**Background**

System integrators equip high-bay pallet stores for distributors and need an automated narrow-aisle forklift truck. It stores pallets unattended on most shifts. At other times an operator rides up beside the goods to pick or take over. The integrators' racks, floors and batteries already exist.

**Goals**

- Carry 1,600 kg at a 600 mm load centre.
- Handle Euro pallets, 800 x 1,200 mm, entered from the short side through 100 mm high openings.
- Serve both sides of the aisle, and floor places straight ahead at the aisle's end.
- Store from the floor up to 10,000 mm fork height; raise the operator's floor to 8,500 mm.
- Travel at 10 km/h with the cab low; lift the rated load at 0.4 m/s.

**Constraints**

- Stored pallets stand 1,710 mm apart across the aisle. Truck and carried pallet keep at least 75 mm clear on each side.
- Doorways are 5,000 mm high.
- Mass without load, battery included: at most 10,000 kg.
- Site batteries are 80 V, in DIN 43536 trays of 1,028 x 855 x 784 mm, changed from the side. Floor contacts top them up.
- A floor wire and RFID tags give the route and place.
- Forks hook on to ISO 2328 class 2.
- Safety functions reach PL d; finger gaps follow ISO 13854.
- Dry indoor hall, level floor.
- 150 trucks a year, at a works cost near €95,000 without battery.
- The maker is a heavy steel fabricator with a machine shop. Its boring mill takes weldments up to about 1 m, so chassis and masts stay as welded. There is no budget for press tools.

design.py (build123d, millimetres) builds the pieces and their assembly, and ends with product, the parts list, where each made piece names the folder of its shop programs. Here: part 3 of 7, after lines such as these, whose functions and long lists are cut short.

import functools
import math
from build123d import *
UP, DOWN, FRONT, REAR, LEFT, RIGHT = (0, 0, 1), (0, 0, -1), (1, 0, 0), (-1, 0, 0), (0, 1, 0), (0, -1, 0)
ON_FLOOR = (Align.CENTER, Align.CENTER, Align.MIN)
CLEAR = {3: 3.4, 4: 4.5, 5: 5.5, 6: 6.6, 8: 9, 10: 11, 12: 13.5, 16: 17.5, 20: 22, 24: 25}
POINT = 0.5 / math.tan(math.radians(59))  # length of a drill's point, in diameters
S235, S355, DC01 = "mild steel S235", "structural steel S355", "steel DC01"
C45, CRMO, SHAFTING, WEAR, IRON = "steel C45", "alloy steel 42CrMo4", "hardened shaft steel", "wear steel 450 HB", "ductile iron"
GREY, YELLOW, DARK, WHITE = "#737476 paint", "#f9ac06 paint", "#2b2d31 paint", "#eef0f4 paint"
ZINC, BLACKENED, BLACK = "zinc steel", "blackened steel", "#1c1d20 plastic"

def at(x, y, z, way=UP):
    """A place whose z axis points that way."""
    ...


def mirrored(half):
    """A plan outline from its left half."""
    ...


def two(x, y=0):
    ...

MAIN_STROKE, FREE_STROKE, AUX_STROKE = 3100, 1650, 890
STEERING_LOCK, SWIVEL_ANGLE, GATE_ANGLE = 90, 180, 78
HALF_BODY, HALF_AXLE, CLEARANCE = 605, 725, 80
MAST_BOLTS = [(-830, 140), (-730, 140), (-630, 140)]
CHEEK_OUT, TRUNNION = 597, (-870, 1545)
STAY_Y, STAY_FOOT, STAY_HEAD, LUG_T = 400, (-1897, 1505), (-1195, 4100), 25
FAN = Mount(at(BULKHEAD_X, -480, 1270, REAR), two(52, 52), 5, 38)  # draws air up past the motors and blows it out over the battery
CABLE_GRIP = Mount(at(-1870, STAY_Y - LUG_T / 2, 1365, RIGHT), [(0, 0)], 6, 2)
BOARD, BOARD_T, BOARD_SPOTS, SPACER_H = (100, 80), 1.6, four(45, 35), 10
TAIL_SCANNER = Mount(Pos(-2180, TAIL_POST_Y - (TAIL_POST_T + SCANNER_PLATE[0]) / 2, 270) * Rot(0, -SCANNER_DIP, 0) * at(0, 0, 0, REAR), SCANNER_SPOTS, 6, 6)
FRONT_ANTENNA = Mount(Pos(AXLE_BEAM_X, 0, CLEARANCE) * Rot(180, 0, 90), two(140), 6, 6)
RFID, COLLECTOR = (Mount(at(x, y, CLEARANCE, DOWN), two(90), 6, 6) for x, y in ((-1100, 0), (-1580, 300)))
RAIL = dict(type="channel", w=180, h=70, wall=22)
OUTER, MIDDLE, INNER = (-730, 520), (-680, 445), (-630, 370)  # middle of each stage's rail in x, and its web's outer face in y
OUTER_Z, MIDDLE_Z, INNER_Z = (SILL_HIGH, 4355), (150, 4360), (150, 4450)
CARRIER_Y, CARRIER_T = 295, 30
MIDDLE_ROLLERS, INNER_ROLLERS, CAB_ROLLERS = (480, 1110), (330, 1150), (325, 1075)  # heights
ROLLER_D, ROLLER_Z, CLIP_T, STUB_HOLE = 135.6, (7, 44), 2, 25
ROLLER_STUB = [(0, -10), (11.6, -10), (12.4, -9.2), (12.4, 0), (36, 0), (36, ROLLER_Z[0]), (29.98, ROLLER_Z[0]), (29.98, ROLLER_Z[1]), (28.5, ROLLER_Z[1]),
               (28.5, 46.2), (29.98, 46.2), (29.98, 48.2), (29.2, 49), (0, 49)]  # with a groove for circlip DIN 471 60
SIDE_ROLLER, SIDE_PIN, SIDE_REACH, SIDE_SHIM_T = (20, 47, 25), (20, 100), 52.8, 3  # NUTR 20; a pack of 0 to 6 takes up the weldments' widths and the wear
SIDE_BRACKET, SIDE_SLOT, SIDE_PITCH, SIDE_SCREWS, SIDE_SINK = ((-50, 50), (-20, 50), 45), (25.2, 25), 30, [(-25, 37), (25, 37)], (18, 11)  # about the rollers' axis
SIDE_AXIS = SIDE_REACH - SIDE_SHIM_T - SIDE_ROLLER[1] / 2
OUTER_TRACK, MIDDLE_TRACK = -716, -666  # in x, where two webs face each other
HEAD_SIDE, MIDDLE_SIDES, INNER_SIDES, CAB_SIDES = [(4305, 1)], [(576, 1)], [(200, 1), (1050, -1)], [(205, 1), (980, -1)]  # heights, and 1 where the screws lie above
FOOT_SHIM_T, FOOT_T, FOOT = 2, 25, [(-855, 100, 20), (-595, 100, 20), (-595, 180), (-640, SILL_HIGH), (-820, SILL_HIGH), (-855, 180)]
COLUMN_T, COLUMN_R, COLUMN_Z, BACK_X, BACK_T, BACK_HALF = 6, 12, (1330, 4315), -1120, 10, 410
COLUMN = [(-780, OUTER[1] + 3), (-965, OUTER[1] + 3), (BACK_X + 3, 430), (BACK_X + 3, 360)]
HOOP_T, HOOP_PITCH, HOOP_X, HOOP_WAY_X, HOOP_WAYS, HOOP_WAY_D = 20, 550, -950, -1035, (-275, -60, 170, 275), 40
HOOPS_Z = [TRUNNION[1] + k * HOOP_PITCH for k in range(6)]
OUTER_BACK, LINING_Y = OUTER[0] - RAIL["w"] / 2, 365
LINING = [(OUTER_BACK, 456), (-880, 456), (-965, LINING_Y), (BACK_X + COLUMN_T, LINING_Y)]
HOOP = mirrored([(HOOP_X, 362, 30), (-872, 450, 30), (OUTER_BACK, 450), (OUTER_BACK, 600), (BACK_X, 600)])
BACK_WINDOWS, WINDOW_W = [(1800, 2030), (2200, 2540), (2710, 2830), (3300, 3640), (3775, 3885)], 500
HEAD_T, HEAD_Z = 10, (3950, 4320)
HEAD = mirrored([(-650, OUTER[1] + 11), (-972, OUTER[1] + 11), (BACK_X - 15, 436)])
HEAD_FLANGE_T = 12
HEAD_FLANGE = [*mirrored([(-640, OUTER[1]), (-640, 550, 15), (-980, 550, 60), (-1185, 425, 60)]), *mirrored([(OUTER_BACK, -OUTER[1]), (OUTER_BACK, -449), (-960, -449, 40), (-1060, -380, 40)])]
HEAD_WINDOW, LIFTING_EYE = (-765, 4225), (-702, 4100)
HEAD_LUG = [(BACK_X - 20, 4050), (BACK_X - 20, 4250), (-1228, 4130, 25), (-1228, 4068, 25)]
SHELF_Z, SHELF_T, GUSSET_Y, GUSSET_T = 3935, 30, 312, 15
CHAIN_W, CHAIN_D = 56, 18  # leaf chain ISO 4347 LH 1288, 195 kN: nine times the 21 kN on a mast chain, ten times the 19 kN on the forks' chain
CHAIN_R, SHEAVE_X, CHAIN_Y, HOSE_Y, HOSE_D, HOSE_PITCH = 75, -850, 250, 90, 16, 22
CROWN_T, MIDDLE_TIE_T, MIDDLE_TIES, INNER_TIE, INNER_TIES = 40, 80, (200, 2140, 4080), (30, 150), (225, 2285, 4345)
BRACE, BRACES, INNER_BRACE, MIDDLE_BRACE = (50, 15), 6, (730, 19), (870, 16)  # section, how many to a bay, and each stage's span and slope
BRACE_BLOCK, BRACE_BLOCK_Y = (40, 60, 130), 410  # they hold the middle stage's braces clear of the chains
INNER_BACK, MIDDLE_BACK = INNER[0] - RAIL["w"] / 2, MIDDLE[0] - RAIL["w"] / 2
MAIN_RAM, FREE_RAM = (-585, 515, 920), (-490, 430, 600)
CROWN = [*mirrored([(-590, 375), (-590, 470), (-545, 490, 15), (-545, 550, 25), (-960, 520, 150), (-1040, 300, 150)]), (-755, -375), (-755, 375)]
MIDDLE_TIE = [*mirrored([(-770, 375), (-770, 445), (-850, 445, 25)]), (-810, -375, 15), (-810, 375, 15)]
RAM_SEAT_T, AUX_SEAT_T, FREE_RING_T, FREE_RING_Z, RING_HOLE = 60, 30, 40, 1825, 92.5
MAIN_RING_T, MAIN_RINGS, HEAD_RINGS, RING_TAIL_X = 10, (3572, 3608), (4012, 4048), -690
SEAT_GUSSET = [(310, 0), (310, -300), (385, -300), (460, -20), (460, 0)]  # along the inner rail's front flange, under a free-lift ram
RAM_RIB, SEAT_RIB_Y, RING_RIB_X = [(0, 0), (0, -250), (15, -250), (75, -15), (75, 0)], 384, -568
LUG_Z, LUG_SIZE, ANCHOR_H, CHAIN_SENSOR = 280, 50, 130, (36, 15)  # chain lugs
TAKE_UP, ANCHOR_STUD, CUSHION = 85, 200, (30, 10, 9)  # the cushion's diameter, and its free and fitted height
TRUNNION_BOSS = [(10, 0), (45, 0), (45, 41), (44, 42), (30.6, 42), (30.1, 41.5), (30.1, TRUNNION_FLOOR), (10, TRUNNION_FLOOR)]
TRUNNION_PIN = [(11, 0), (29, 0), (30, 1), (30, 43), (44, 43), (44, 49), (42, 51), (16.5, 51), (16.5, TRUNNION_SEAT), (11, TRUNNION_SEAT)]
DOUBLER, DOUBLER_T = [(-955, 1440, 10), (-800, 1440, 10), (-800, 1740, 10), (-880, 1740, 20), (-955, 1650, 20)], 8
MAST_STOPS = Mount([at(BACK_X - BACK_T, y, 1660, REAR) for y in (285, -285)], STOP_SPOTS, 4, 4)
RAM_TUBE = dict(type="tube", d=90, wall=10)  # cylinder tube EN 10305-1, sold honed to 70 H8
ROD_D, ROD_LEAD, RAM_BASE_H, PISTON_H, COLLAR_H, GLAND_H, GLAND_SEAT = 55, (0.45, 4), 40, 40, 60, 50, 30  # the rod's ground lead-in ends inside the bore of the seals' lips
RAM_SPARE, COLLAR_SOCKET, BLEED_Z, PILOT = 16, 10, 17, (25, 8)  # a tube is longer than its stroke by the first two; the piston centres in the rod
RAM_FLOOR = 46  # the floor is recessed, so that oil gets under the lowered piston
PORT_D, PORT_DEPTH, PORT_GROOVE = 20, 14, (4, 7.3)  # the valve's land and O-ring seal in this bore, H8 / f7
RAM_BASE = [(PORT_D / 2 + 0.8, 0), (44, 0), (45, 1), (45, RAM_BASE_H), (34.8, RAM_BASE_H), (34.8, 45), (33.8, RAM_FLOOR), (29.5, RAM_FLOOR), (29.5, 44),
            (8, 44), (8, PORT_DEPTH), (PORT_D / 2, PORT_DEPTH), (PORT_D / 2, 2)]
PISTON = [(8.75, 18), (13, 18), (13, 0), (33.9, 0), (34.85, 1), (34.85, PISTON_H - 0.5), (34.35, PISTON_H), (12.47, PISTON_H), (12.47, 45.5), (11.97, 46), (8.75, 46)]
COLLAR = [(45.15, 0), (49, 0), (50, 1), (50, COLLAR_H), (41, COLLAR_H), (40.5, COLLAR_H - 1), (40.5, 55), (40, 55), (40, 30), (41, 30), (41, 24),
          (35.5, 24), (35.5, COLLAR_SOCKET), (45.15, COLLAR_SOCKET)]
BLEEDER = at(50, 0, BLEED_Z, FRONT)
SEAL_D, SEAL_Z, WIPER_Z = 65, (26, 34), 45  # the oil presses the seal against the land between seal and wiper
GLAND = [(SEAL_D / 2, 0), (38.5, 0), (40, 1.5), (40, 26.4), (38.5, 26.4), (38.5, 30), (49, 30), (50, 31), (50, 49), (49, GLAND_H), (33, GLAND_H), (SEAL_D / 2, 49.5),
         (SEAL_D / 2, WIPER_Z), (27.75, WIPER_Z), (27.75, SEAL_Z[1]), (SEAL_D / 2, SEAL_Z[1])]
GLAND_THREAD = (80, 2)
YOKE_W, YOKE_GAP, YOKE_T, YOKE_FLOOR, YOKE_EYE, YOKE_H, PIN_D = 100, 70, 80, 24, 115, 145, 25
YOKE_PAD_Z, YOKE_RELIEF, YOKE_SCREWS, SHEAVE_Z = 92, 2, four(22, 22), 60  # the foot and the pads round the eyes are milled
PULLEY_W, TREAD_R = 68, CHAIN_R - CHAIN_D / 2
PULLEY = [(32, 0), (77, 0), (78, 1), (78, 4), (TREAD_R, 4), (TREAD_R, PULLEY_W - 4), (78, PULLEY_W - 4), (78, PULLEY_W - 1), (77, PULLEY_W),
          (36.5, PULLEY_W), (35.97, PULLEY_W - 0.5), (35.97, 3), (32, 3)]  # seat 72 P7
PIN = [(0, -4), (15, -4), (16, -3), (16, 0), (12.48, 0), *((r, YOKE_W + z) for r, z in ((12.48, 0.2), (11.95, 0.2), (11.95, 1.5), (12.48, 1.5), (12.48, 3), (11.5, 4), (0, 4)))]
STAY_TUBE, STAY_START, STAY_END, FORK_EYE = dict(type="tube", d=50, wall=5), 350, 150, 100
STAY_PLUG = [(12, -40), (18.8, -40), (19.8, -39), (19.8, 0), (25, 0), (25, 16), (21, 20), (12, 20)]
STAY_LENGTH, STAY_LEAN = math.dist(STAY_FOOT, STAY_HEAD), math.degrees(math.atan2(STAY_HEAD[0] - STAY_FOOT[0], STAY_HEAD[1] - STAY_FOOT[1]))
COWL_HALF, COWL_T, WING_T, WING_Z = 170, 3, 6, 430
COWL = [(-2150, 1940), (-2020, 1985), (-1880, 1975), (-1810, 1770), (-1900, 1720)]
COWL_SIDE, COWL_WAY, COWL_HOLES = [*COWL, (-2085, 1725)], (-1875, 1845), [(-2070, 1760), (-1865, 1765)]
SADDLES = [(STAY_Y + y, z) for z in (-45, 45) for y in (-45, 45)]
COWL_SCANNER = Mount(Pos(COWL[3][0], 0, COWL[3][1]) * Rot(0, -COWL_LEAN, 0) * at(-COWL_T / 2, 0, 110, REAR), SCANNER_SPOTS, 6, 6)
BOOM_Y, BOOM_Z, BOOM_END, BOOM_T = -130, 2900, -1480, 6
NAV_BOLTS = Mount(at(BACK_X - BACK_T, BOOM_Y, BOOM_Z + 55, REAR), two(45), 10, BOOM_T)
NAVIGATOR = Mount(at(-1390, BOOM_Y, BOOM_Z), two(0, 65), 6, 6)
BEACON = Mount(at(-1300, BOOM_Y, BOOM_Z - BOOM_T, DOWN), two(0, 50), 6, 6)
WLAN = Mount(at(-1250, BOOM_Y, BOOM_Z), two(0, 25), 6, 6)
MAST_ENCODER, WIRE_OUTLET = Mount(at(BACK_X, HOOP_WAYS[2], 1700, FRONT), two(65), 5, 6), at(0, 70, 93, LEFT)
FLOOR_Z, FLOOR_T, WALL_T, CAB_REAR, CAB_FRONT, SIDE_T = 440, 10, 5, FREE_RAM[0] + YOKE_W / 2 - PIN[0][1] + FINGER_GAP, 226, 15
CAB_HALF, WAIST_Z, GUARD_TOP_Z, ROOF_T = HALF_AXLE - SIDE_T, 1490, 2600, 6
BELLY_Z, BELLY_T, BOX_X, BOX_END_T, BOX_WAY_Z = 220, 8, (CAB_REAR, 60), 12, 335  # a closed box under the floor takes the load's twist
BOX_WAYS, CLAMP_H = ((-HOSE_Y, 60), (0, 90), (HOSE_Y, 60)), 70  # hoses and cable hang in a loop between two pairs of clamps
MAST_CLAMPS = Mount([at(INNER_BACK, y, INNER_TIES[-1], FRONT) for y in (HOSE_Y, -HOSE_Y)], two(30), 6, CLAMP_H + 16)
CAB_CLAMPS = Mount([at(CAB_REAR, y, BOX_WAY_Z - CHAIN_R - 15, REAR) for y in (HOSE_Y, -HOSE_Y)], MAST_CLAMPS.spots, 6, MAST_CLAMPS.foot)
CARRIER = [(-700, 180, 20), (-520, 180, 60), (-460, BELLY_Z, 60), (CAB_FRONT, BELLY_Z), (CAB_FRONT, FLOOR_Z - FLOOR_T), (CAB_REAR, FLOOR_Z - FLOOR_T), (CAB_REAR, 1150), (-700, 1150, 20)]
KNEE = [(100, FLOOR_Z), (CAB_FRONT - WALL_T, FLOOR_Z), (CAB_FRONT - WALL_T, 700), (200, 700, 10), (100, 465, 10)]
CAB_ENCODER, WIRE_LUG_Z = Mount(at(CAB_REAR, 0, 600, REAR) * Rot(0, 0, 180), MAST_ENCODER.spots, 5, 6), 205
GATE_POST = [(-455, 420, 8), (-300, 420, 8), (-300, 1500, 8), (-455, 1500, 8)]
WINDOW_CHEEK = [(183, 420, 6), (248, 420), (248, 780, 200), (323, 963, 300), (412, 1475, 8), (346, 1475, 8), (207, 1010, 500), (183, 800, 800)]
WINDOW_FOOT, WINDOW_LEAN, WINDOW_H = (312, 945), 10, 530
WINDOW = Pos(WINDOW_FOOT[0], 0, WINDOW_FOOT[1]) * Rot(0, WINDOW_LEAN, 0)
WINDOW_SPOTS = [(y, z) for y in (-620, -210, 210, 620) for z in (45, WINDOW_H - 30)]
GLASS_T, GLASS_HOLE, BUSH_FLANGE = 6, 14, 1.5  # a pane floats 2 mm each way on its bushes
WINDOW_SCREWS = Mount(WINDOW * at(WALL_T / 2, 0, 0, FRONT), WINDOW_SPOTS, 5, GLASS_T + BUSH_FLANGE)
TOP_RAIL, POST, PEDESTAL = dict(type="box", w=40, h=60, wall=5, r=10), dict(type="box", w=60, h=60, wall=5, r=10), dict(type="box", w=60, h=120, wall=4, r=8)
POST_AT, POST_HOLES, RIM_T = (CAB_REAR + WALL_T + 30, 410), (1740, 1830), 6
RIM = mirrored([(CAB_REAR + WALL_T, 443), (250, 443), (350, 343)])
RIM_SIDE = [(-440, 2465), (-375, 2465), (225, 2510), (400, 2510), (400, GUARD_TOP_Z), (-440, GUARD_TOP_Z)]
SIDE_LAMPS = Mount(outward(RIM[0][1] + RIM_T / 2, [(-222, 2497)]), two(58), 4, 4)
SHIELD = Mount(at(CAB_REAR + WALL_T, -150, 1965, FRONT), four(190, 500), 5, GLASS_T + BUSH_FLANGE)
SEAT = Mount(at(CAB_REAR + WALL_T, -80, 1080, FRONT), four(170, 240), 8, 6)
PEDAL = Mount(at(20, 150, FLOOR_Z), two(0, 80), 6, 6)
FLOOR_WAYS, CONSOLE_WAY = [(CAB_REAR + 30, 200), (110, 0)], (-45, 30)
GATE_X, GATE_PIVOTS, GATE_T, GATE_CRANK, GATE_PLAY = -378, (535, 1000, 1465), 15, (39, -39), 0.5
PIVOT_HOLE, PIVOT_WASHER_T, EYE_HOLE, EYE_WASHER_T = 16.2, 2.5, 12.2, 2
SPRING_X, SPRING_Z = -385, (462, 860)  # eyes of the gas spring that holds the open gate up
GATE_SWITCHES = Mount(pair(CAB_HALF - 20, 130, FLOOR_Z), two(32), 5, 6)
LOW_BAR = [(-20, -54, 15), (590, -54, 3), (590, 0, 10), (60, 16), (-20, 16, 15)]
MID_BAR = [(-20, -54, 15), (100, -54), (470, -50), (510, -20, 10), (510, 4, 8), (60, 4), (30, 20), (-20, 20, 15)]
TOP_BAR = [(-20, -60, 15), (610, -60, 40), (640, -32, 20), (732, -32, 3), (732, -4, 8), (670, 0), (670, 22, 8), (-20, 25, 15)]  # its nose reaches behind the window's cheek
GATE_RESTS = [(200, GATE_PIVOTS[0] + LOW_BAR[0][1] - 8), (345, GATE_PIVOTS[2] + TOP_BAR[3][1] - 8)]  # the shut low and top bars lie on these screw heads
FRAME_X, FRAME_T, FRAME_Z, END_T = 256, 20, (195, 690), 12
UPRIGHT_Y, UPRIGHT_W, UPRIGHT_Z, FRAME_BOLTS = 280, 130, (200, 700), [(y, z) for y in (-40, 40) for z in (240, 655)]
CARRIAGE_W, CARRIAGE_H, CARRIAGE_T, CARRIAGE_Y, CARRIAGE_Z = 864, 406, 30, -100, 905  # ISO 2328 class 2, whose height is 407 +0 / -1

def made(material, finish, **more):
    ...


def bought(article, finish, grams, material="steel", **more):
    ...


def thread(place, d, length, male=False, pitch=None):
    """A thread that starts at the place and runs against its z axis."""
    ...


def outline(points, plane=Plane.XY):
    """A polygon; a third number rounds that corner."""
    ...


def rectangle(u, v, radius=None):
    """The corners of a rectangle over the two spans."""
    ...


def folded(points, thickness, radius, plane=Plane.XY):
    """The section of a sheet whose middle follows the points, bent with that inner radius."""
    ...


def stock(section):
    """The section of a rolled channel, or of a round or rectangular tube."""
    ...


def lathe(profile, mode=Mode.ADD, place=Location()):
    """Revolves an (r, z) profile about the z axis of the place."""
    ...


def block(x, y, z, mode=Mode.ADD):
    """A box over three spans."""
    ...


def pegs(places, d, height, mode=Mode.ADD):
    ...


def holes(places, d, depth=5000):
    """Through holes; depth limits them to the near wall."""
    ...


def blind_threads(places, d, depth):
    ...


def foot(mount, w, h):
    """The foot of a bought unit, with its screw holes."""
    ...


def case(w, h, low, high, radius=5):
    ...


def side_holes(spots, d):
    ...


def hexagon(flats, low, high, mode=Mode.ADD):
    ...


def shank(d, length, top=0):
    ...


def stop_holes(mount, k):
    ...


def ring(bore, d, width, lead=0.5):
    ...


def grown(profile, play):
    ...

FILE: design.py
@bought("cable grip, P-clip 7 mm with rubber lining", ZINC, 6)
def make_cable_grip():
    with BuildPart() as part:
        extrude(outline([(-8, 0), (26, 0), (26, 9.5, 5), (14, 9.5, 5), (14, CABLE_GRIP.foot), (-8, CABLE_GRIP.foot)], Plane.XZ), 6, both=True)
        side_holes([(20, 3.5)], 7.4)
        holes(CABLE_GRIP.spots, CLEAR[6])
    return part.part


@bought("fan 120 x 38, 24 V 12 W", BLACK, 350, "PA6")
def make_fan():
    with BuildPart() as part:
        foot(FAN, 120, 120)
        lathe(rectangle((24, 56), (0, FAN.foot)), Mode.SUBTRACT)
        with Locations((0, 0, FAN.foot / 2)), PolarLocations(40, 7):
            Box(40, 26, 2, rotation=(35, 0, 0))
    return part.part


@bought("safety laser scanner 24 V, 270 degrees, 9 m protective field, PL d", "#25262a plastic", 1200, "PC")
def make_scanner():
    with BuildPart() as part:
        foot(TAIL_SCANNER, 72, 160)
        block((-36, 36), (-5, 58), (6, 95))
        lathe([(0, 0), (36, 0), (30, 52), (0, 52)], place=at(0, -5, 55, RIGHT))
    return part.part


@bought("wire-guidance antenna 24 V, CAN", BLACK, 900, "PA6")
def make_guide_antenna():
    with BuildPart() as part:
        foot(FRONT_ANTENNA, 300, 60)
        case(255, 56, 6, 30)
    return part.part


@bought("RFID floor reader 24 V, CAN", BLACK, 800, "PA6")
def make_rfid_reader():
    with BuildPart() as part:
        foot(RFID, 200, 140)
        case(155, 130, 6, 30)
    return part.part


@bought("retracting current collector for floor charging contacts, 50 A", BLACK, 2000, "PA6")
def make_current_collector():
    with BuildPart() as part:
        foot(COLLECTOR, 200, 110)
        case(155, 100, 6, 34)
        for y in (-40, 10):
            block((-55, 55), (y, y + 30), (34, 40))
    return part.part


@made("FR4", "green")
def make_node_board():
    """CAN node that reads four sensors and drives six valve coils, whose supply comes from the safety controller on a pin of its own."""
    with BuildPart() as part:
        case(*BOARD, 0, BOARD_T, 3)
        holes(BOARD_SPOTS, 3.2)
    return part.part


@bought("hexagon spacer M3 x 10, male and female", "brass", 2, "brass", threads=[thread(Location(), 3, 6, True), thread(Pos(0, 0, SPACER_H), 3, 7)])
def make_board_spacer():
    with BuildPart() as part:
        hexagon(5.5, 0, SPACER_H)
        shank(3, 6)
        pegs([Pos(0, 0, SPACER_H - 7)], 3, 7, Mode.SUBTRACT)
    return part.part


# ================================================================ mast


def side_sets(x, y, heights, facing=1):
    """Places of the side roller sets on two webs, left and right: z points at the other web, and y toward the screws."""
    return [Location(Plane((x, side * y, z), x_dir=(-side * facing * up, 0, 0), z_dir=(0, side * facing, 0))) for side in (1, -1) for z, up in heights]


def side_screws(heights):
    return [(x, z + up * y) for z, up in heights for x, y in SIDE_SCREWS]


def rail(span, rollers, offset, sides, track, d=10):
    """A mast channel with its web's back on y = 0; the seats of the rollers and the side rollers' track lie that far off its middle."""
    with BuildPart() as part:
        extrude(stock(RAIL), span[1] - span[0])
        for z in rollers:
            holes([at(offset, 0, z - span[0], RIGHT)], STUB_HOLE, RAIL["wall"] + 1)
        holes([at(track + x, 0, z - span[0], RIGHT) for x, z in side_screws(sides)], d, RAIL["wall"] + 1)
    return part.part


def rail_places(stage, span):
    return [Pos(stage[0], stage[1], span[0]) * Rot(0, 0, 180), Pos(stage[0], -stage[1], span[0])]


@made(S355, GREY)
def make_outer_rail():
    return rail(OUTER_Z, (), 0, HEAD_SIDE, 0, CLEAR[10])


@made(S355, GREY)
def make_left_middle_rail():
    return rail(MIDDLE_Z, MIDDLE_ROLLERS, MIDDLE[0] - OUTER[0], MIDDLE_SIDES, MIDDLE[0] - OUTER_TRACK)


@made(S355, GREY)
def make_right_middle_rail():
    return rail(MIDDLE_Z, MIDDLE_ROLLERS, OUTER[0] - MIDDLE[0], MIDDLE_SIDES, OUTER_TRACK - MIDDLE[0])


@made(S355, GREY)
def make_left_inner_rail():
    return rail(INNER_Z, INNER_ROLLERS, INNER[0] - MIDDLE[0], INNER_SIDES, INNER[0] - MIDDLE_TRACK)


@made(S355, GREY)
def make_right_inner_rail():
    return rail(INNER_Z, INNER_ROLLERS, MIDDLE[0] - INNER[0], INNER_SIDES, MIDDLE_TRACK - INNER[0])


@made(S355, GREY)
def make_roller_stub():
    with BuildPart() as part:
        lathe(ROLLER_STUB)
    return part.part


@bought("radial mast roller 135.6 x 60 x 37", "steel", 3100)
def make_mast_roller():
    # Its outer ring turns, and is drawn as one solid with the inner
    r, (low, high) = ROLLER_D / 2, ROLLER_Z
    with BuildPart() as part:
        lathe([(30, low), (r, low, 3), (r, high - 1, 3), (45, high - 1), (45, high), (30, high)])
    return part.part


@bought("circlip DIN 471 60 x 2", BLACKENED, 13, "spring steel", flexible=True)
def make_roller_circlip():
    with BuildPart() as part:
        lathe(rectangle((28.5, 34.3), (0, CLIP_T)))
        block((0, 40), (-3, 3), (0, 3), Mode.SUBTRACT)
    return part.part

def side_bracket_blank(tapped):
    """The drilled and reamed bar, before its slots are milled."""
    u, v, height = SIDE_BRACKET
    with BuildPart() as part:
        block(u, v, (0, height))
        holes([at(0, 0, SIDE_AXIS, FRONT)], SIDE_PIN[0])
        if tapped:
            blind_threads([at(*spot, 0, DOWN) for spot in SIDE_SCREWS], 10, 25)
        else:
            with Locations(*[Pos(*spot, height) for spot in SIDE_SCREWS]):
                CounterBoreHole(CLEAR[10] / 2, SIDE_SINK[0] / 2, SIDE_SINK[1])
    return part.part


def side_bracket(tapped):
    width, floor = SIDE_SLOT
    with BuildPart() as part:
        add(side_bracket_blank(tapped))
        with Locations((0, 0, -1)), GridLocations(SIDE_PITCH, 0, 3, 1):
            Box(width, 2 * floor, SIDE_BRACKET[2] + 2, align=ON_FLOOR, mode=Mode.SUBTRACT)
    return part.part


@made(S355, BLACKENED)
def make_side_bracket():
    return side_bracket(False)


@made(S355, BLACKENED)
def make_head_bracket():
    """Screwed from outside, through the fixed rail's web."""
    return side_bracket(True)


@made(DC01, ZINC)
def make_side_shim():
    # A pack, made up until the rollers have 0.2 of play at the tightest place of their rail, and drawn as one sheet
    with BuildPart() as part:
        extrude(outline(rectangle(*SIDE_BRACKET[:2], 3)), SIDE_SHIM_T)
        holes(SIDE_SCREWS, CLEAR[10])
    return part.part


@bought("yoke track roller NUTR 20, 20 x 47 x 25, sealed, 28 kN dynamic and 33 kN static", "steel", 245)
def make_side_roller():
    # Its outer ring turns, and is drawn as one solid with the inner
    bore, d, width = SIDE_ROLLER
    with BuildPart() as part:
        lathe([(bore / 2, 0), (18, 0), (18, 0.5), (d / 2, 0.5, 1), (d / 2, width - 0.5, 1), (18, width - 0.5), (18, width), (bore / 2, width)])
    return part.part


@made(S355, GREY)
def make_mast_foot():
    with BuildPart() as part:
        extrude(outline(FOOT, Plane.XZ), FOOT_T / 2, both=True)
        side_holes(MAST_BOLTS, 20)
    return part.part


@made(DC01, ZINC)
def make_foot_shim():
    # A pack, made up to the gap that the two weldments leave, and drawn as one sheet
    (x0, z0), (x1, z1) = MAST_BOLTS[0], MAST_BOLTS[-1]
    with BuildPart() as part:
        extrude(outline(rectangle((x0 - 25, x1 + 35), (z0 - 40, z1 + 40), 20), Plane.XZ), FOOT_SHIM_T / 2, both=True)
        side_holes(MAST_BOLTS, CLEAR[20])
    return part.part


def column(side):
    (x0, y0), (x1, y1) = COLUMN[1:3]
    face = Plane(((x0 + x1) / 2, side * (y0 + y1) / 2, 3880), x_dir=(x1 - x0, side * (y1 - y0), 0), z_dir=(y1 - y0, side * (x0 - x1), 0))
    with BuildPart() as part:
        extrude(folded([(x, side * y) for x, y in COLUMN], COLUMN_T, COLUMN_R, Plane.XY.offset(COLUMN_Z[0])), COLUMN_Z[1] - COLUMN_Z[0])
        extrude(outline(rectangle((-45, 45), (-28, 28), 6), face), COLUMN_T, both=True, mode=Mode.SUBTRACT)
    return part.part


@made(S355, GREY)
def make_left_column():
    return column(1)


@made(S355, GREY)
def make_right_column():
    return column(-1)


@made(S355, GREY)
def make_mast_hoop():
    """Fits the inside of both columns, and has ways for the cables and the draw wire."""
    (_, y), *bends, _ = COLUMN
    inside = [(x, y, COLUMN_R) for x, y in grown(mirrored([(OUTER[0], y), *bends]), -COLUMN_T / 2)]
    with BuildPart() as part:
        extrude(outline(inside), HOOP_T / 2, both=True)
        extrude(outline(rectangle((BACK_X, HOOP_X), (-COLUMN[-1][1], COLUMN[-1][1]))), HOOP_T / 2, both=True)
        extrude(outline(HOOP), HOOP_T / 2, both=True, mode=Mode.INTERSECT)
        holes([(HOOP_WAY_X, y) for y in HOOP_WAYS], HOOP_WAY_D)
    return part.part


@made(S355, GREY)
def make_column_lining():
    with BuildPart() as part:
        extrude(folded(LINING, COLUMN_T, COLUMN_R), (HOOP_PITCH - HOOP_T) / 2, both=True)
        holes([at(HOOP_WAY_X, LINING_Y, 0, LEFT)], 12, COLUMN_T)  # vent
    return part.part


@made(S355, GREY)
def make_mast_back():
    plane = Plane.YZ.offset(BACK_X - BACK_T)
    with BuildPart() as part:
        extrude(outline(rectangle((-BACK_HALF, BACK_HALF), COLUMN_Z), plane), BACK_T)
        for span in BACK_WINDOWS:
            extrude(outline(rectangle((-WINDOW_W / 2, WINDOW_W / 2), span, min(110, 0.4 * (span[1] - span[0]))), plane), BACK_T, mode=Mode.SUBTRACT)
        holes(NAV_BOLTS.holes, 10)
        holes(MAST_ENCODER.holes, 5)
        for k in (0, 1):
            stop_holes(MAST_STOPS, k)
    return part.part


@made(S355, GREY)
def make_mast_head():
    x, z = HEAD_WINDOW
    with BuildPart() as part:
        extrude(folded(HEAD, HEAD_T, 22, Plane.XY.offset(HEAD_Z[0])), HEAD_Z[1] - HEAD_Z[0])
        extrude(outline([(x - 53, z + 65, 10), (x - 45, z - 65, 15), (x + 45, z - 65, 15), (x + 53, z + 65, 10)], Plane.XZ), HALF_BODY, both=True, mode=Mode.SUBTRACT)
        side_holes([LIFTING_EYE], 30)
    return part.part


@made(S355, GREY)
def make_head_flange():
    with BuildPart() as part:
        extrude(outline(HEAD_FLANGE, Plane.XY.offset(HEAD_Z[1])), HEAD_FLANGE_T)
    return part.part


@made(S355, GREY)
def make_head_lug():
    with BuildPart() as part:
        extrude(outline(HEAD_LUG, Plane.XZ), LUG_T / 2, both=True)
        side_holes([STAY_HEAD], CLEAR[24])
    return part.part


@made(S355, GREY)
def make_lifting_eye():
    with BuildPart() as part:
        pegs([Location()], 76, 12)
        Hole(15)
    return part.part


@made(S355, GREY)
def make_chain_shelf():
    x, half = SHEAVE_X - CHAIN_R, LINING_Y - COLUMN_T / 2
    with BuildPart() as part:
        extrude(outline(mirrored([(BACK_X, COLUMN[-1][1] - 10), (BACK_X + 12, half), (x + 30, half, 20)]), Plane.XY.offset(SHELF_Z)), -SHELF_T)
        holes([(HOOP_WAY_X, HOOP_WAYS[2])], HOOP_WAY_D)
        holes([(x, y) for y in (-CHAIN_Y, CHAIN_Y)], CLEAR[20])
        for y in (-HOSE_Y, HOSE_Y):
            extrude(outline(rectangle((x - 20, x + 60), (y - 32, y + 32), 10), Plane.XY.offset(SHELF_Z)), -SHELF_T, mode=Mode.SUBTRACT)
    return part.part


@made(S355, GREY)
def make_shelf_gusset():
    """Ties the chain shelf down to the frame under it."""
    x, low, high = SHEAVE_X - CHAIN_R + 20, HOOPS_Z[-2] + HOOP_T / 2, SHELF_Z - SHELF_T
    with BuildPart() as part:
        extrude(outline([(BACK_X, low), (HOOP_X - 10, low), (x, high - 20), (x, high), (BACK_X, high)], Plane.XZ), GUSSET_T / 2, both=True)
    return part.part


@made(S355, GREY)
def make_trunnion_doubler():
    with BuildPart() as part:
        extrude(outline(DOUBLER, Plane.XZ), DOUBLER_T / 2, both=True)
        side_holes([TRUNNION], 2 * TRUNNION_BOSS[1][0])
    return part.part


@made(S355, GREY)
def make_trunnion_boss():
    with BuildPart() as part:
        lathe(TRUNNION_BOSS)
    return part.part


@made(C45, ZINC)
def make_trunnion_pin():
    with BuildPart() as part:
        lathe(TRUNNION_PIN)
    return part.part


def ram_bracket(shape, thickness, centre, hole, anchor=None):
    with BuildPart() as part:
        extrude(outline(shape), thickness / 2, both=True)
        holes([centre], hole)
        if anchor:
            holes([anchor], CLEAR[20])
    return part.part


MAIN_BRACKET = [(-640, 452), (-600, 460), (-531, 460, 52), (-531, 570, 52), (-640, 570, 45)]
FREE_BRACKET = [(-585, INNER[1]), (-545, INNER[1]), (-530, 375), (-436, 375, 50), (-436, 485, 50), (-528, 485, 40), (-585, 385)]
FREE_RING = [*FREE_BRACKET[:4], (-436, 470, 40), (-464, 496, 30), (-464, 530, 20), (-527, 530, 15), (-527, 457, 56), (-585, 457)]  # its back follows the main ram's rings, 3 away


@made(S355, GREY)
def make_main_ram_seat():
    return ram_bracket(MAIN_BRACKET, RAM_SEAT_T, MAIN_RAM[:2], CLEAR[PORT_D])


def main_ram_ring(y):
    """Its tail lies along the outside of the mast, whose face is at y."""
    return ram_bracket([*MAIN_BRACKET[:-1], (RING_TAIL_X, 570, 30), (RING_TAIL_X, y), (MAIN_BRACKET[0][0], y)], MAIN_RING_T, MAIN_RAM[:2], RING_HOLE)


@made(S355, GREY)
def make_main_ram_ring():
    return main_ram_ring(OUTER[1])


@made(S355, GREY)
def make_head_ram_ring():
    return main_ram_ring(HEAD[0][1] + HEAD_T / 2)


@made(S355, GREY)
def make_free_ram_seat():
    return ram_bracket(FREE_BRACKET, RAM_SEAT_T, FREE_RAM[:2], CLEAR[PORT_D])


@made(S355, GREY)
def make_free_ram_ring():
    return ram_bracket(FREE_RING, FREE_RING_T, FREE_RAM[:2], RING_HOLE, (FREE_RAM[0], FREE_RAM[1] + CHAIN_R))


@made(S355, GREY)
def make_seat_gusset():
    with BuildPart() as part:
        extrude(outline(SEAT_GUSSET, Plane.YZ), GUSSET_T / 2, both=True)
    return part.part


@made(S355, GREY)
def make_ram_rib():
    with BuildPart() as part:
        extrude(outline(RAM_RIB, Plane.XZ), GUSSET_T / 2, both=True)
    return part.part


def brace(span, slope):
    """A flat bar along x, mitred so that its ends stand upright at that slope."""
    half, mitre, v = span / 2 / math.cos(math.radians(slope)), BRACE[0] / 2 * math.tan(math.radians(slope)), BRACE[0] / 2
    with BuildPart() as part:
        extrude(outline([(-half - mitre, -v), (half - mitre, -v), (half + mitre, v), (mitre - half, v)]), BRACE[1] / 2, both=True)
    return part.part


def brace_steps(ties, tie_h):
    """For each brace: the heights between which it climbs, and its count from the tie below."""
    bays = [(low + tie_h / 2, (high - low - tie_h) / BRACES) for low, high in zip(ties, ties[1:])]
    return [(z + k * step, z + (k + 1) * step, k) for z, step in bays for k in range(BRACES)]


def brace_blocks():
    """One under each corner of the middle stage's zigzag, and one against the tie at each end."""
    steps, half = brace_steps(MIDDLE_TIES, MIDDLE_TIE_T), BRACE_BLOCK[2] / 2
    nodes = [*((low + half * (k == 0), k) for low, _, k in steps), *((high - half, k + 1) for _, high, k in steps if k == BRACES - 1)]
    return [Pos(MIDDLE_BACK - BRACE_BLOCK[0] / 2, -BRACE_BLOCK_Y * (-1) ** k, z) for z, k in nodes]


def zigzag(x, ties, tie_h, slope):
    return [Pos(x - BRACE[1] / 2, 0, (low + high) / 2) * Rot(0, 0, 180 * k) * at(0, 0, 0, FRONT) * Rot(0, 0, slope) for low, high, k in brace_steps(ties, tie_h)]


@made(S355, GREY)
def make_inner_brace():
    return brace(*INNER_BRACE)


@made(S355, GREY)
def make_middle_brace():
    return brace(*MIDDLE_BRACE)


@made(S355, GREY)
def make_brace_block():
    with BuildPart() as part:
        Box(*BRACE_BLOCK)
    return part.part


@made(S355, GREY)
def make_middle_tie():
    with BuildPart() as part:
        extrude(outline(MIDDLE_TIE), MIDDLE_TIE_T / 2, both=True)
    return part.part


@made(S355, GREY)
def make_crown():
    with BuildPart() as part:
        extrude(outline(CROWN, Plane.XY.offset(MIDDLE_Z[1])), CROWN_T)
        holes([(MAIN_RAM[0], side * MAIN_RAM[1]) for side in (-1, 1)], CLEAR[16])
        holes([(SHEAVE_X + u, y + v) for y in (-CHAIN_Y, -HOSE_Y, HOSE_Y, CHAIN_Y) for u, v in YOKE_SCREWS], CLEAR[16])
    return part.part


@made(S355, GREY)
def make_inner_tie():
    with BuildPart() as part:
        extrude(outline(rectangle((-INNER[1], INNER[1]), (-INNER_TIE[1] / 2, INNER_TIE[1] / 2)), Plane.YZ), -INNER_TIE[0])
        blind_threads([at(0, hole.position.Y, 0, FRONT) for hole in MAST_CLAMPS.holes], 6, 18)
    return part.part


@made(S355, GREY)
def make_wire_lug():
    x = (CAB_ENCODER.places[0] * WIRE_OUTLET).position.X
    with BuildPart() as part:
        extrude(outline([(INNER_BACK, -12), (x + 15, -12, 8), (x + 15, 12, 8), (INNER_BACK, 12)], Plane.XY.offset(WIRE_LUG_Z)), -10)
    return part.part


def chain_lug(reach, width):
    """A lug welded on along x = 0, with the hole for a chain anchor that far out."""
    with BuildPart() as part:
        extrude(outline([(0, -width / 2), (reach + 18, -width / 2, 10), (reach + 18, width / 2, 10), (0, width / 2)]), -LUG_SIZE)
        holes([(reach, 0)], CLEAR[20])
    return part.part


@made(S355, GREY)
def make_stage_lug():
    return chain_lug(25, 80)


@made(S355, GREY)
def make_cab_lug():
    return chain_lug(FREE_RAM[1] - CHAIN_R - CARRIER_Y, 60)


@made(S355, YELLOW)
def make_carriage_lug():
    return chain_lug(-CARRIAGE_Y - CHAIN_R, 70)


def chain_anchor(stud_length):
    half = CHAIN_W / 2
    with BuildPart() as part:
        extrude(outline([(-18, 0), (18, 0), (18, 50), (half, 70), (half, ANCHOR_H, 6), (-half, ANCHOR_H, 6), (-half, 70), (-18, 50)], Plane.XZ), CHAIN_D / 2, both=True)
        shank(20, stud_length)
    return part.part


@bought("anchor for leaf chain LH 1288, stud M20 x 80, class 10.9", "steel", 1050, threads=[thread(Pos(0, 0, -5), 20, 75, True)])
def make_chain_anchor():
    return chain_anchor(80)


@bought("anchor for leaf chain LH 1288, stud M20 x 200, class 10.9", "steel", 1350, threads=[thread(Pos(0, 0, -5), 20, ANCHOR_STUD - 5, True)])
def make_long_chain_anchor():
    return chain_anchor(ANCHOR_STUD)


@bought("ring force sensor 21 x 36 x 15, 50 kN, 24 V, two channels", "steel", 90)
def make_slack_sensor():
    """Lies under an anchor's lower nut, and stops the lifts under 1 kN: the empty carriage hangs on it with 2.7 kN."""
    return ring(21, *CHAIN_SENSOR)


@bought("rubber spring 21 x 30 x 10, NBR 60 Shore", "black rubber", 4, "rubber NBR")
def make_anchor_cushion():
    """The upper nut squeezes it by 1, so that a slack chain leaves only 200 N on the sensor."""
    return ring(21, *CUSHION[:2])


@bought("twin hose clamp 16 mm on a 50 mm spacer, PP", BLACK, 170, "PP")
def make_hose_clamp():
    with BuildPart() as part:
        foot(MAST_CLAMPS, 80, 30)
        side_holes([(x, CLAMP_H) for x, _ in two(HOSE_PITCH / 2)], HOSE_D + 0.4)
    return part.part


# ================================================================ rams and pulleys


def rod_length(stroke, reach=ROD_LEAD[1]):
    """A rod that stands that far out of its gland when it is down."""
    return stroke + RAM_SPARE + RAM_BASE_H + COLLAR_H + GLAND_H - GLAND_SEAT + reach - ROD_Z


ROD_Z = RAM_FLOOR + PISTON_H
MAIN_ROD, FREE_ROD, AUX_ROD = MIDDLE_Z[1] - MAIN_RAM[2] - ROD_Z, rod_length(FREE_STROKE), rod_length(AUX_STROKE)


def ram_tube(stroke):
    with BuildPart() as part:
        extrude(stock(RAM_TUBE), stroke + RAM_SPARE + COLLAR_SOCKET)
    return part.part


def ram_rod(length):
    r = ROD_D / 2
    with BuildPart() as part:
        lathe([(0, 0), (r, 0), (r, length - ROD_LEAD[1]), (r - ROD_LEAD[0], length), (0, length)])
        blind_threads([Pos(0, 0, length)], 16, 34)
        blind_threads([at(0, 0, 0, DOWN)], 16, 42)
        lathe([(0, -1), (PILOT[0] / 2, -1), (PILOT[0] / 2, PILOT[1]), (0, PILOT[1] + PILOT[0] * POINT)], Mode.SUBTRACT)
    return part.part


@made(S355, GREY)
def make_main_tube():
    return ram_tube(MAIN_STROKE)


@made(S355, GREY)
def make_free_tube():
    return ram_tube(FREE_STROKE)


@made(S355, DARK)
def make_aux_tube():
    return ram_tube(AUX_STROKE)


@made(SHAFTING, "chrome")
def make_main_rod():
    return ram_rod(MAIN_ROD)


@made(SHAFTING, "chrome")
def make_free_rod():
    return ram_rod(FREE_ROD)


@made(SHAFTING, "chrome")
def make_aux_rod():
    return ram_rod(AUX_ROD)


@made(S355, GREY)
def make_ram_base():
    with BuildPart() as part:
        lathe(RAM_BASE)
    return part.part


@made(S355, GREY, threads=[thread(Pos(0, 0, 55), GLAND_THREAD[0], 25, pitch=GLAND_THREAD[1])])
def make_ram_collar():
    with BuildPart() as part:
        lathe(COLLAR)
        holes([BLEEDER], 6, 20)
    return part.part


@bought("bleed valve M6, self-sealing, 250 bar", ZINC, 6, threads=[thread(Location(), 6, 12, True)])
def make_bleed_valve():
    with BuildPart() as part:
        shank(6, 12, 1)
        hexagon(8, 1, 6)
        pegs([Pos(0, 0, 6)], 5, 6)
    return part.part


@made(IRON, BLACKENED, threads=[thread(Pos(0, 0, 26.4), GLAND_THREAD[0], 26.4, True, GLAND_THREAD[1])])
def make_ram_gland():
    with BuildPart() as part:
        lathe(GLAND)
        for x, y in two(42.5):
            lathe([(0, 1), (3.3, 1), (3.3, -8), (0, -8 - 6.6 * POINT)], Mode.SUBTRACT, Pos(x, y, GLAND_H))  # for a pin spanner
    return part.part


@made(IRON, "steel")
def make_ram_piston():
    """Guides the plunger and ends its stroke; the oil passes through it."""
    with BuildPart() as part:
        lathe(PISTON)
        holes(two(30), 5.5)
    return part.part


@bought("guide bush 55 x 65 x 25, bronze", "brass", 200, "phosphor bronze")
def make_guide_bush():
    return ring(ROD_D + 0.1, SEAL_D + 0.08, 25)


@bought("rod seal, U-cup 55 x 65 x 8, NBR, 250 bar", "black rubber", 9, "rubber NBR")
def make_rod_seal():
    return ring(ROD_D - 0.6, SEAL_D + 0.6, SEAL_Z[1] - SEAL_Z[0])


@bought("wiper 55 x 65 x 5, NBR in a steel case", "black rubber", 14, "rubber NBR")
def make_rod_wiper():
    return ring(ROD_D - 0.6, SEAL_D + 0.3, GLAND_H - WIPER_Z)


@bought("O-ring 76 x 2.5 NBR", "black rubber", 2, "rubber NBR")
def make_gland_o_ring():
    with BuildPart() as part:
        Torus(39.5, 1.25)
    return part.part


@bought("O-ring 16 x 2.5 NBR, 90 Shore", "black rubber", 1, "rubber NBR")
def make_port_o_ring():
    with BuildPart() as part:
        Torus(9.25, 1.25)
    return part.part


def burst_valve(seat):
    """A cartridge that goes through a seat of that thickness, and seals on its land in the ram's base."""
    r, (near, far), tip = PORT_D / 2 - 0.02, (-seat - z for z in PORT_GROOVE), -seat - RAM_BASE_H
    with BuildPart() as part:
        hexagon(32, 0, 24)
        lathe([(0, 0), (r, 0), (r, near), (8, near), (8, far), (r, far), (r, far - 3.7), (8, far - 5.7), (8, tip + 1), (7, tip), (0, tip)])
        pegs([Pos(0, 0, tip)], 10, 16 - tip, Mode.SUBTRACT)
    return part.part


@bought("hose burst valve, cartridge M16 with 20 mm sealing land, 100 long, 250 bar", ZINC, 300, threads=[thread(Pos(0, 0, -RAM_SEAT_T - PORT_DEPTH), 16, RAM_BASE_H - PORT_DEPTH, True)])
def make_burst_valve():
    return burst_valve(RAM_SEAT_T)


@bought("hose burst valve, cartridge M16 with 20 mm sealing land, 70 long, 250 bar", ZINC, 250, threads=[thread(Pos(0, 0, -AUX_SEAT_T - PORT_DEPTH), 16, RAM_BASE_H - PORT_DEPTH, True)])
def make_short_burst_valve():
    return burst_valve(AUX_SEAT_T)


def yoke_form(spare=0):
    """spare: what is left on the foot and the pads for the mill."""
    a, b = YOKE_W / 2, YOKE_GAP / 2
    half = [(a - YOKE_RELIEF, -spare), (a - YOKE_RELIEF, YOKE_PAD_Z), (a + spare, YOKE_PAD_Z), (a + spare, YOKE_H), (b - spare, YOKE_H), (b - spare, YOKE_PAD_Z),
            (b + YOKE_RELIEF, YOKE_PAD_Z), (b + YOKE_RELIEF, YOKE_FLOOR, 5)]
    with BuildPart() as part:
        extrude(outline([*half, *((-x, *rest) for x, *rest in half[::-1])], Plane.XZ), YOKE_T / 2, both=True)
    return part.part


@made(S355, GREY)
def make_yoke():
    """A ram carries it by the middle hole, the crown by the other four."""
    with BuildPart() as part:
        add(yoke_form())
        holes([at(0, 0, YOKE_EYE, FRONT)], PIN_D)
        holes([(0, 0), *YOKE_SCREWS], 16, YOKE_FLOOR + 10)
        holes([at(-YOKE_W / 2, 0, SHEAVE_Z, FRONT)], 10, YOKE_W / 2)
    return part.part


@bought("cable sheave 156 x 14, PA6, on a ball bearing with an M10 stud", BLACK, 320, "PA6", threads=[thread(Location(), 10, 11, True)])
def make_cable_sheave():
    # Its rim turns, and is drawn as one solid with the stud
    r = CHAIN_R - 3
    with BuildPart() as part:
        lathe([(0, 0), (12, 0), (12, 8), (r + 6, 8), (r + 6, 11), (r, 11), (r, 19), (r + 6, 19), (r + 6, 22), (0, 22)])
        hexagon(8, 16, 22, Mode.SUBTRACT)
        shank(10, 11)
    return part.part


@made(C45, BLACKENED)
def make_pulley():
    with BuildPart() as part:
        lathe(PULLEY)
    return part.part


@made(C45, ZINC)
def make_pulley_pin():
    with BuildPart() as part:
        lathe(PIN)
    return part.part


SHEAVE_BEARING = "sealed full-complement roller bearing 25 x 72 with a wide inner ring"


@bought(SHEAVE_BEARING, "steel", 650)
def make_pulley_bearing_inner():
    return ring(PIN_D, 47.9, YOKE_GAP - 0.4)


@bought(SHEAVE_BEARING, "steel", 950)
def make_pulley_bearing_outer():
    return ring(48, 72, PULLEY_W - 6)


@bought("circlip DIN 471 25 x 1.2", BLACKENED, 2, "spring steel", flexible=True)
def make_circlip():
    with BuildPart() as part:
        lathe(rectangle((11.95, 16.3), (0, 1.2)))
        block((0, 20), (-1.5, 1.5), (0, 2), Mode.SUBTRACT)
    return part.part


# ================================================================ stays and what rides on them


@made(S355, GREY)
def make_stay_tube():
    with BuildPart() as part:
        extrude(stock(STAY_TUBE), STAY_LENGTH - STAY_START - STAY_END)
    return part.part


@made(S355, GREY)
def make_stay_plug():
    with BuildPart() as part:
        lathe(STAY_PLUG)
    return part.part


@bought("fork head DIN 71752 G 25 x 50, M24", ZINC, 1500, threads=[thread(Pos(0, 0, FORK_EYE), 24, FORK_EYE / 2)])
def make_fork_head():
    with BuildPart() as part:
        extrude(outline([(-27, -32, 20), (27, -32, 20), (25, 66), (-25, 66)], Plane.XZ), 25, both=True)
        pegs([Pos(0, 0, 66)], 42, FORK_EYE - 66)
        block((-30, 30), (-LUG_T / 2 - 0.2, LUG_T / 2 + 0.2), (-40, FORK_EYE / 2), Mode.SUBTRACT)
        side_holes([(0, 0)], CLEAR[24])
        holes([(0, 0)], 24)
    return part.part


@made(DC01, YELLOW)
def make_cowl():
    with BuildPart() as part:
        extrude(folded(COWL, COWL_T, 4, Plane.XZ), COWL_HALF, both=True)
        holes(COWL_SCANNER.holes, CLEAR[6], 10)
    return part.part


@made(DC01, YELLOW)
def make_cowl_side():
    with BuildPart() as part:
        extrude(outline([(*p, 6) for p in grown(COWL_SIDE, COWL_T)], Plane.XZ), COWL_T / 2, both=True)
        side_holes([COWL_WAY], 13)
        side_holes(COWL_HOLES, 18)
    return part.part


@bought("cable grommet 7 x 13 x 3", "black rubber", 2, "rubber EPDM")
def make_grommet():
    t = COWL_T / 2
    with BuildPart() as part:
        lathe([(3.6, -t - 2), (6.5, -t - 2), (7.5, -t), (6.5, -t), (6.5, t), (9, t), (9, t + 2), (3.6, t + 2)])
    return part.part


@made(S235, YELLOW)
def make_cowl_wing():
    x, y = -STAY_TUBE["d"] / 2 - WING_T / 2, COWL_HALF + COWL_T + WING_T / 2
    with BuildPart() as part:
        extrude(folded([(x - 130, y), (x, y), (x, STAY_Y + 60)], WING_T, 6), 60, both=True)
        holes([at(x, y, z, FRONT) for y, z in SADDLES], 6, 10)
    return part.part


@bought("pipe saddle for 50 mm tube", ZINC, 150)
def make_saddle():
    r = STAY_TUBE["d"] / 2
    with BuildPart() as part:
        extrude(outline([(-56, 0.5), (56, 0.5), (56, 4), (r + 3, 4), (r + 3, 2 * r + 3, r + 2.9), (-r - 3, 2 * r + 3, r + 2.9), (-r - 3, 4), (-56, 4)], Plane.XZ), 12, both=True)
        side_holes([(0, r - 0.04)], 2 * r)
        block((-r, r), (-20, 20), (-1, r), Mode.SUBTRACT)
        holes(two(45), CLEAR[6])
    return part.part


@made(S235, DARK)
def make_navigator_boom():
    x, z = BACK_X - BACK_T - BOOM_T / 2, BOOM_Z - BOOM_T / 2
    with BuildPart() as part:
        extrude(folded([(x, BOOM_Z + 90), (x, z), (BOOM_END, z)], BOOM_T, 8, Plane.XZ.offset(-BOOM_Y)), 85, both=True)
        holes(NAV_BOLTS.holes, CLEAR[10])
        holes([*NAVIGATOR.holes, *BEACON.holes, *WLAN.holes], 6)
    return part.part


@bought("navigation laser scanner 24 V 36 W", "#c4c6c8 paint", 2400, "aluminium")
def make_navigator():
    with BuildPart() as part:
        foot(NAVIGATOR, 110, 150)
        case(105, 105, 6, 150, 15)
        lathe([(0, 150), (40, 150), (50, 215), (54, 215), (54, 265), (0, 270)])
    return part.part


@bought("warning beacon with blue spot and horn, 24 V 15 W", "#dfe3e8 plastic", 600, "PC")
def make_beacon():
    with BuildPart() as part:
        foot(BEACON, 90, 120)
        lathe([(0, 6), (40, 6), (40, 85, 25), (0, 85)])
    return part.part


@bought("WLAN antenna 2.4 and 5 GHz", BLACK, 150, "PC")
def make_wlan_antenna():
    with BuildPart() as part:
        foot(WLAN, 36, 70)
        lathe([(0, 6), (14, 6), (10, 200, 8), (0, 200)])
    return part.part


@bought("draw-wire height encoder 8 m, absolute, two channels, CAN", DARK, 2500, "aluminium")
def make_height_encoder():
    with BuildPart() as part:
        foot(MAST_ENCODER, 150, 110)
        pegs([Pos(0, 0, 6)], 105, 100)
        pegs([WIRE_OUTLET * Pos(0, 0, -25)], 16, 25)
    return part.part


# ================================================================ cab


@made(S355, GREY)
def make_carrier():
    with BuildPart() as part:
        extrude(outline(CARRIER, Plane.XZ), CARRIER_T / 2, both=True)
        side_holes([(INNER[0], z) for z in CAB_ROLLERS], STUB_HOLE)
        side_holes([(INNER[0] + x, z) for x, z in side_screws(CAB_SIDES)], 10)
        side_holes([(-560, 700)], 110)
        side_holes([(CAB_REAR, FLOOR_Z - FLOOR_T)], 30)  # weld scallop
    return part.part


@made(S355, GREY)
def make_carrier_tie():
    y = CARRIER_Y - CARRIER_T
    with BuildPart() as part:
        extrude(outline(rectangle((-y, y), (-75, 75)), Plane.YZ.offset(-695)), CARRIER_T)
    return part.part


@made(S355, GREY)
def make_cab_belly():
    y = CARRIER_Y - CARRIER_T
    with BuildPart() as part:
        extrude(outline(rectangle(BOX_X, (-y, y)), Plane.XY.offset(BELLY_Z)), BELLY_T)
    return part.part


@made(S355, GREY)
def make_box_end():
    y = CARRIER_Y - CARRIER_T
    with BuildPart() as part:
        extrude(outline(rectangle((-y, y), (BELLY_Z + BELLY_T, FLOOR_Z - FLOOR_T)), Plane.YZ), BOX_END_T)
        for way, d in BOX_WAYS:
            holes([at(0, way, BOX_WAY_Z, FRONT)], d)
        holes(CAB_CLAMPS.holes, 6)
    return part.part


@made(S355, GREY)
def make_knee():
    with BuildPart() as part:
        extrude(outline(KNEE, Plane.XZ), CARRIER_T / 2, both=True)
    return part.part


@made(S355, GREY)
def make_cab_floor():
    with BuildPart() as part:
        extrude(outline(rectangle((CAB_REAR, CAB_FRONT), (-CAB_HALF, CAB_HALF)), Plane.XY.offset(FLOOR_Z)), -FLOOR_T)
        holes(FLOOR_WAYS[:1], 20.5)
        holes(FLOOR_WAYS[1:], 60)
        holes(PEDAL.holes, 6)
        holes(GATE_SWITCHES.holes, 5)
    return part.part


@made("rubber NBR", "#8c8d8f rubber")
def make_floor_mat():
    with BuildPart() as part:
        extrude(outline(rectangle((CAB_REAR + 70, 70), (-680, 680), 20), Plane.XY.offset(FLOOR_Z)), 4)
        extrude(outline(rectangle((-50, 100), (45, 255), 10), Plane.XY.offset(FLOOR_Z)), 4, mode=Mode.SUBTRACT)
    return part.part

@made(S355, GREY)
def make_upright():
    with BuildPart() as part:
        extrude(outline(rectangle((-UPRIGHT_W / 2, UPRIGHT_W / 2), UPRIGHT_Z, 10), Plane.YZ.offset(CAB_FRONT)), FRAME_X - CAB_FRONT)
        holes([at(FRAME_X, y, z, FRONT) for y, z in FRAME_BOLTS], CLEAR[16])
    return part.part


@made(S235, "#3a3c40 paint")
def make_rear_wall():
    with BuildPart() as part:
        extrude(outline(rectangle((-CAB_HALF, CAB_HALF), (FLOOR_Z, WAIST_Z)), Plane.YZ.offset(CAB_REAR)), WALL_T)
        holes(SEAT.holes, CLEAR[8])
        holes([*SHIELD.holes[:2], *CAB_ENCODER.holes], 5)
    return part.part


def frame_bolts(x, way):
    return [at(x, side * UPRIGHT_Y + y, z, way) for side in (-1, 1) for y, z in FRAME_BOLTS]


@made(S235, GREY)
def make_front_wall():
    x, lip = CAB_FRONT - WALL_T / 2, (WINDOW * Pos(0, 0, 80)).position
    with BuildPart() as part:
        extrude(folded([(x, FLOOR_Z), (x, 790), WINDOW_FOOT, (lip.X, lip.Z)], WALL_T, 6, Plane.XZ), CAB_HALF, both=True)
        holes(WINDOW_SCREWS.holes[::2], 5, 10)
        holes([place for place in frame_bolts(x, FRONT) if place.position.Z > FLOOR_Z], CLEAR[16])
    return part.part


@made(S235, GREY)
def make_window_cheek():
    with BuildPart() as part:
        extrude(outline(WINDOW_CHEEK, Plane.XZ), SIDE_T / 2, both=True)
        side_holes(GATE_RESTS, 10)
    return part.part


TOP_RAIL_AT = WINDOW * Pos(WALL_T / 2 - TOP_RAIL["w"] / 2, 0, WINDOW_H - TOP_RAIL["h"] / 2)


@made(S235, GREY)
def make_window_rail():
    with BuildPart() as part:
        extrude(Plane.XZ * stock(TOP_RAIL), CAB_HALF, both=True)
        holes([at(TOP_RAIL["w"] / 2, y, 0, FRONT) for y, _ in WINDOW_SPOTS[1::2]], 5, 8)
    return part.part


@bought("toughened safety glass 1410 x 500 x 6, drilled", "clear", 10600, "glass")
def make_front_pane():
    with BuildPart() as part:
        extrude(outline(rectangle((-705, 705), (20, WINDOW_H - 10), 10)), GLASS_T)
        holes(WINDOW_SPOTS, GLASS_HOLE)
    return part.part


@bought("toughened safety glass 440 x 1060 x 6, drilled", "clear", 7000, "glass")
def make_mast_shield():
    with BuildPart() as part:
        case(440, 1060, 0, GLASS_T, 10)
        holes(SHIELD.spots, GLASS_HOLE)
    return part.part


@bought("flanged glazing bush 5.3 x 10 x 6, flange 22, PA6", BLACK, 1, "PA6")
def make_glazing_bush():
    with BuildPart() as part:
        lathe([(2.65, 0), (5, 0), (5, GLASS_T), (11, GLASS_T), (11, GLASS_T + BUSH_FLANGE), (2.65, GLASS_T + BUSH_FLANGE)])
    return part.part


GATE_STOPS = [*((GATE_X + 62, z + bar[0][1] - 8) for z, bar in zip(GATE_PIVOTS, (LOW_BAR, MID_BAR))),
              tuple((Pos(GATE_X, GATE_PIVOTS[1]) * Rot(0, 0, GATE_ANGLE) * Pos(165, MID_BAR[4][1] + 8)).position)[:2]]


@made(S355, GREY)
def make_gate_post():
    with BuildPart() as part:
        extrude(outline(GATE_POST, Plane.XZ), SIDE_T / 2, both=True)
        side_holes([(GATE_X, z) for z in GATE_PIVOTS], 12)
        side_holes(GATE_STOPS, 10)
    return part.part


def gate_bar(shape, grip=None):
    with BuildPart() as part:
        extrude(outline(shape, Plane.XZ), GATE_T / 2, both=True)
        side_holes([(0, 0)], PIVOT_HOLE)
        side_holes([GATE_CRANK], 12)
        if grip:
            extrude(outline(grip, Plane.XZ), GATE_T, both=True, mode=Mode.SUBTRACT)
    return part.part


@made(S355, GREY)
def make_low_bar():
    return gate_bar(LOW_BAR)


@made(S355, GREY)
def make_mid_bar():
    return gate_bar(MID_BAR)


@made(S355, DARK)
def make_top_bar():
    return gate_bar(TOP_BAR, [(400, -40, 12), (600, -40, 20), (642, 4, 8), (400, 4, 12)])


@made(S355, DARK)
def make_gate_link():
    x, z = SPRING_X - GATE_X - GATE_CRANK[0], SPRING_Z[1] - GATE_CRANK[1]
    ear = [(-18, z + 36, 15), (x - 16, z + 14, 14), (x - 16, z - 14, 14), (-18, z - 36, 15)]
    with BuildPart() as part:
        extrude(outline([*rectangle((-18, 18), (GATE_PIVOTS[0] - 20, GATE_PIVOTS[2] + 20), 16), *ear], Plane.XZ), GATE_T / 2, both=True)
        side_holes([(0, z) for z in GATE_PIVOTS], PIVOT_HOLE)
        side_holes([(x, z)], 10)
    return part.part


def shoulder_screw(d, head, head_h, size, length):
    top = GATE_T + 2 * GATE_PLAY
    with BuildPart() as part:
        lathe([(0, 0), (d / 2 - 0.02, 0), (d / 2 - 0.02, top), (head / 2, top), (head / 2, top + head_h), (0, top + head_h)])
        hexagon(d / 2, top + 4, top + head_h, Mode.SUBTRACT)
        shank(size, length)
    return part.part


@bought("shoulder screw ISO 7379 12 x 16, M10", ZINC, 38, threads=[thread(Location(), 10, 16, True)])
def make_shoulder_screw():
    return shoulder_screw(12, 18, 9, 10, 16)


@bought("shoulder screw ISO 7379 16 x 16, M12", ZINC, 75, threads=[thread(Location(), 12, 18, True)])
def make_pivot_screw():
    return shoulder_screw(16, 24, 11, 12, 18)


@made(S355, GREY)
def make_spring_lug():
    with BuildPart() as part:
        extrude(outline([(-17, FLOOR_Z), (17, FLOOR_Z), (17, SPRING_Z[0] + 16, 14), (-17, SPRING_Z[0] + 16, 14)], Plane.XZ), GATE_T / 2, both=True)
        side_holes([(0, SPRING_Z[0])], 10)
    return part.part


GAS_SPRING = "gas spring 10/22, 400 N, stroke 200, 485 between eyes"  # the gate's weight shuts it from 55 degrees down, and holds it shut with 18 N m


def spring_eye(z):
    pegs([at(0, -GATE_T / 2, z, LEFT)], 22, GATE_T)
    side_holes([(0, z)], EYE_HOLE)


@bought(GAS_SPRING, "steel", 180)
def make_gas_spring_rod():
    with BuildPart() as part:
        pegs([Pos(0, 0, SPRING_Z[0])], 10, 255)
        spring_eye(SPRING_Z[0])
    return part.part


@bought(GAS_SPRING, DARK, 320)
def make_gas_spring_tube():
    top = SPRING_Z[1]
    with BuildPart() as part:
        lathe([(5.05, top - 260), (11, top - 260), (11, top - 34), (5, top - 30), (5, top), (0, top), (0, top - 36), (5.05, top - 36)])
        spring_eye(top)
    return part.part


@bought("inductive safety switch 24 V, two channels, 8 mm range", "#e3c018 plastic", 150, "PA6")
def make_gate_switch():
    with BuildPart() as part:
        foot(GATE_SWITCHES, 80, 36)
        case(44, 36, 6, GATE_PIVOTS[0] + LOW_BAR[0][1] - FLOOR_Z - 3)
    return part.part


@made(S355, GREY)
def make_guard_post():
    with BuildPart() as part:
        extrude(stock(POST), GUARD_TOP_Z - ROOF_T - FLOOR_Z)
        side_holes([(0, z - FLOOR_Z) for z in POST_HOLES], 13)
    return part.part


@made(S235, GREY)
def make_header():
    y = POST_AT[1] + POST["h"] / 2
    with BuildPart() as part:
        extrude(outline(rectangle((-y, y), (2435, GUARD_TOP_Z - ROOF_T)), Plane.YZ.offset(CAB_REAR)), WALL_T)
        holes(SHIELD.holes[2:], 5)
    return part.part


@made(DC01, GREY)
def make_post_trim():
    x, y = POST_AT[0] + POST["w"] / 2 - 11, POST_AT[1] - POST["h"] / 2
    with BuildPart() as part:
        extrude(folded([(x, y), (x, 80), (CAB_REAR + WALL_T, 80)], 2, 3, Plane.XY.offset(1400)), 1100)
    return part.part


@made(S355, GREY)
def make_guard_rim():
    with BuildPart() as part:
        extrude(folded(RIM, RIM_T, 12, Plane.XY.offset(2400)), GUARD_TOP_Z - ROOF_T - 2400)
        extrude(outline(RIM_SIDE, Plane.XZ), HALF_BODY, both=True, mode=Mode.INTERSECT)
        holes(SIDE_LAMPS.holes, 4, 10)
        holes(SIDE_LAMPS.places, 7, 10)
    return part.part
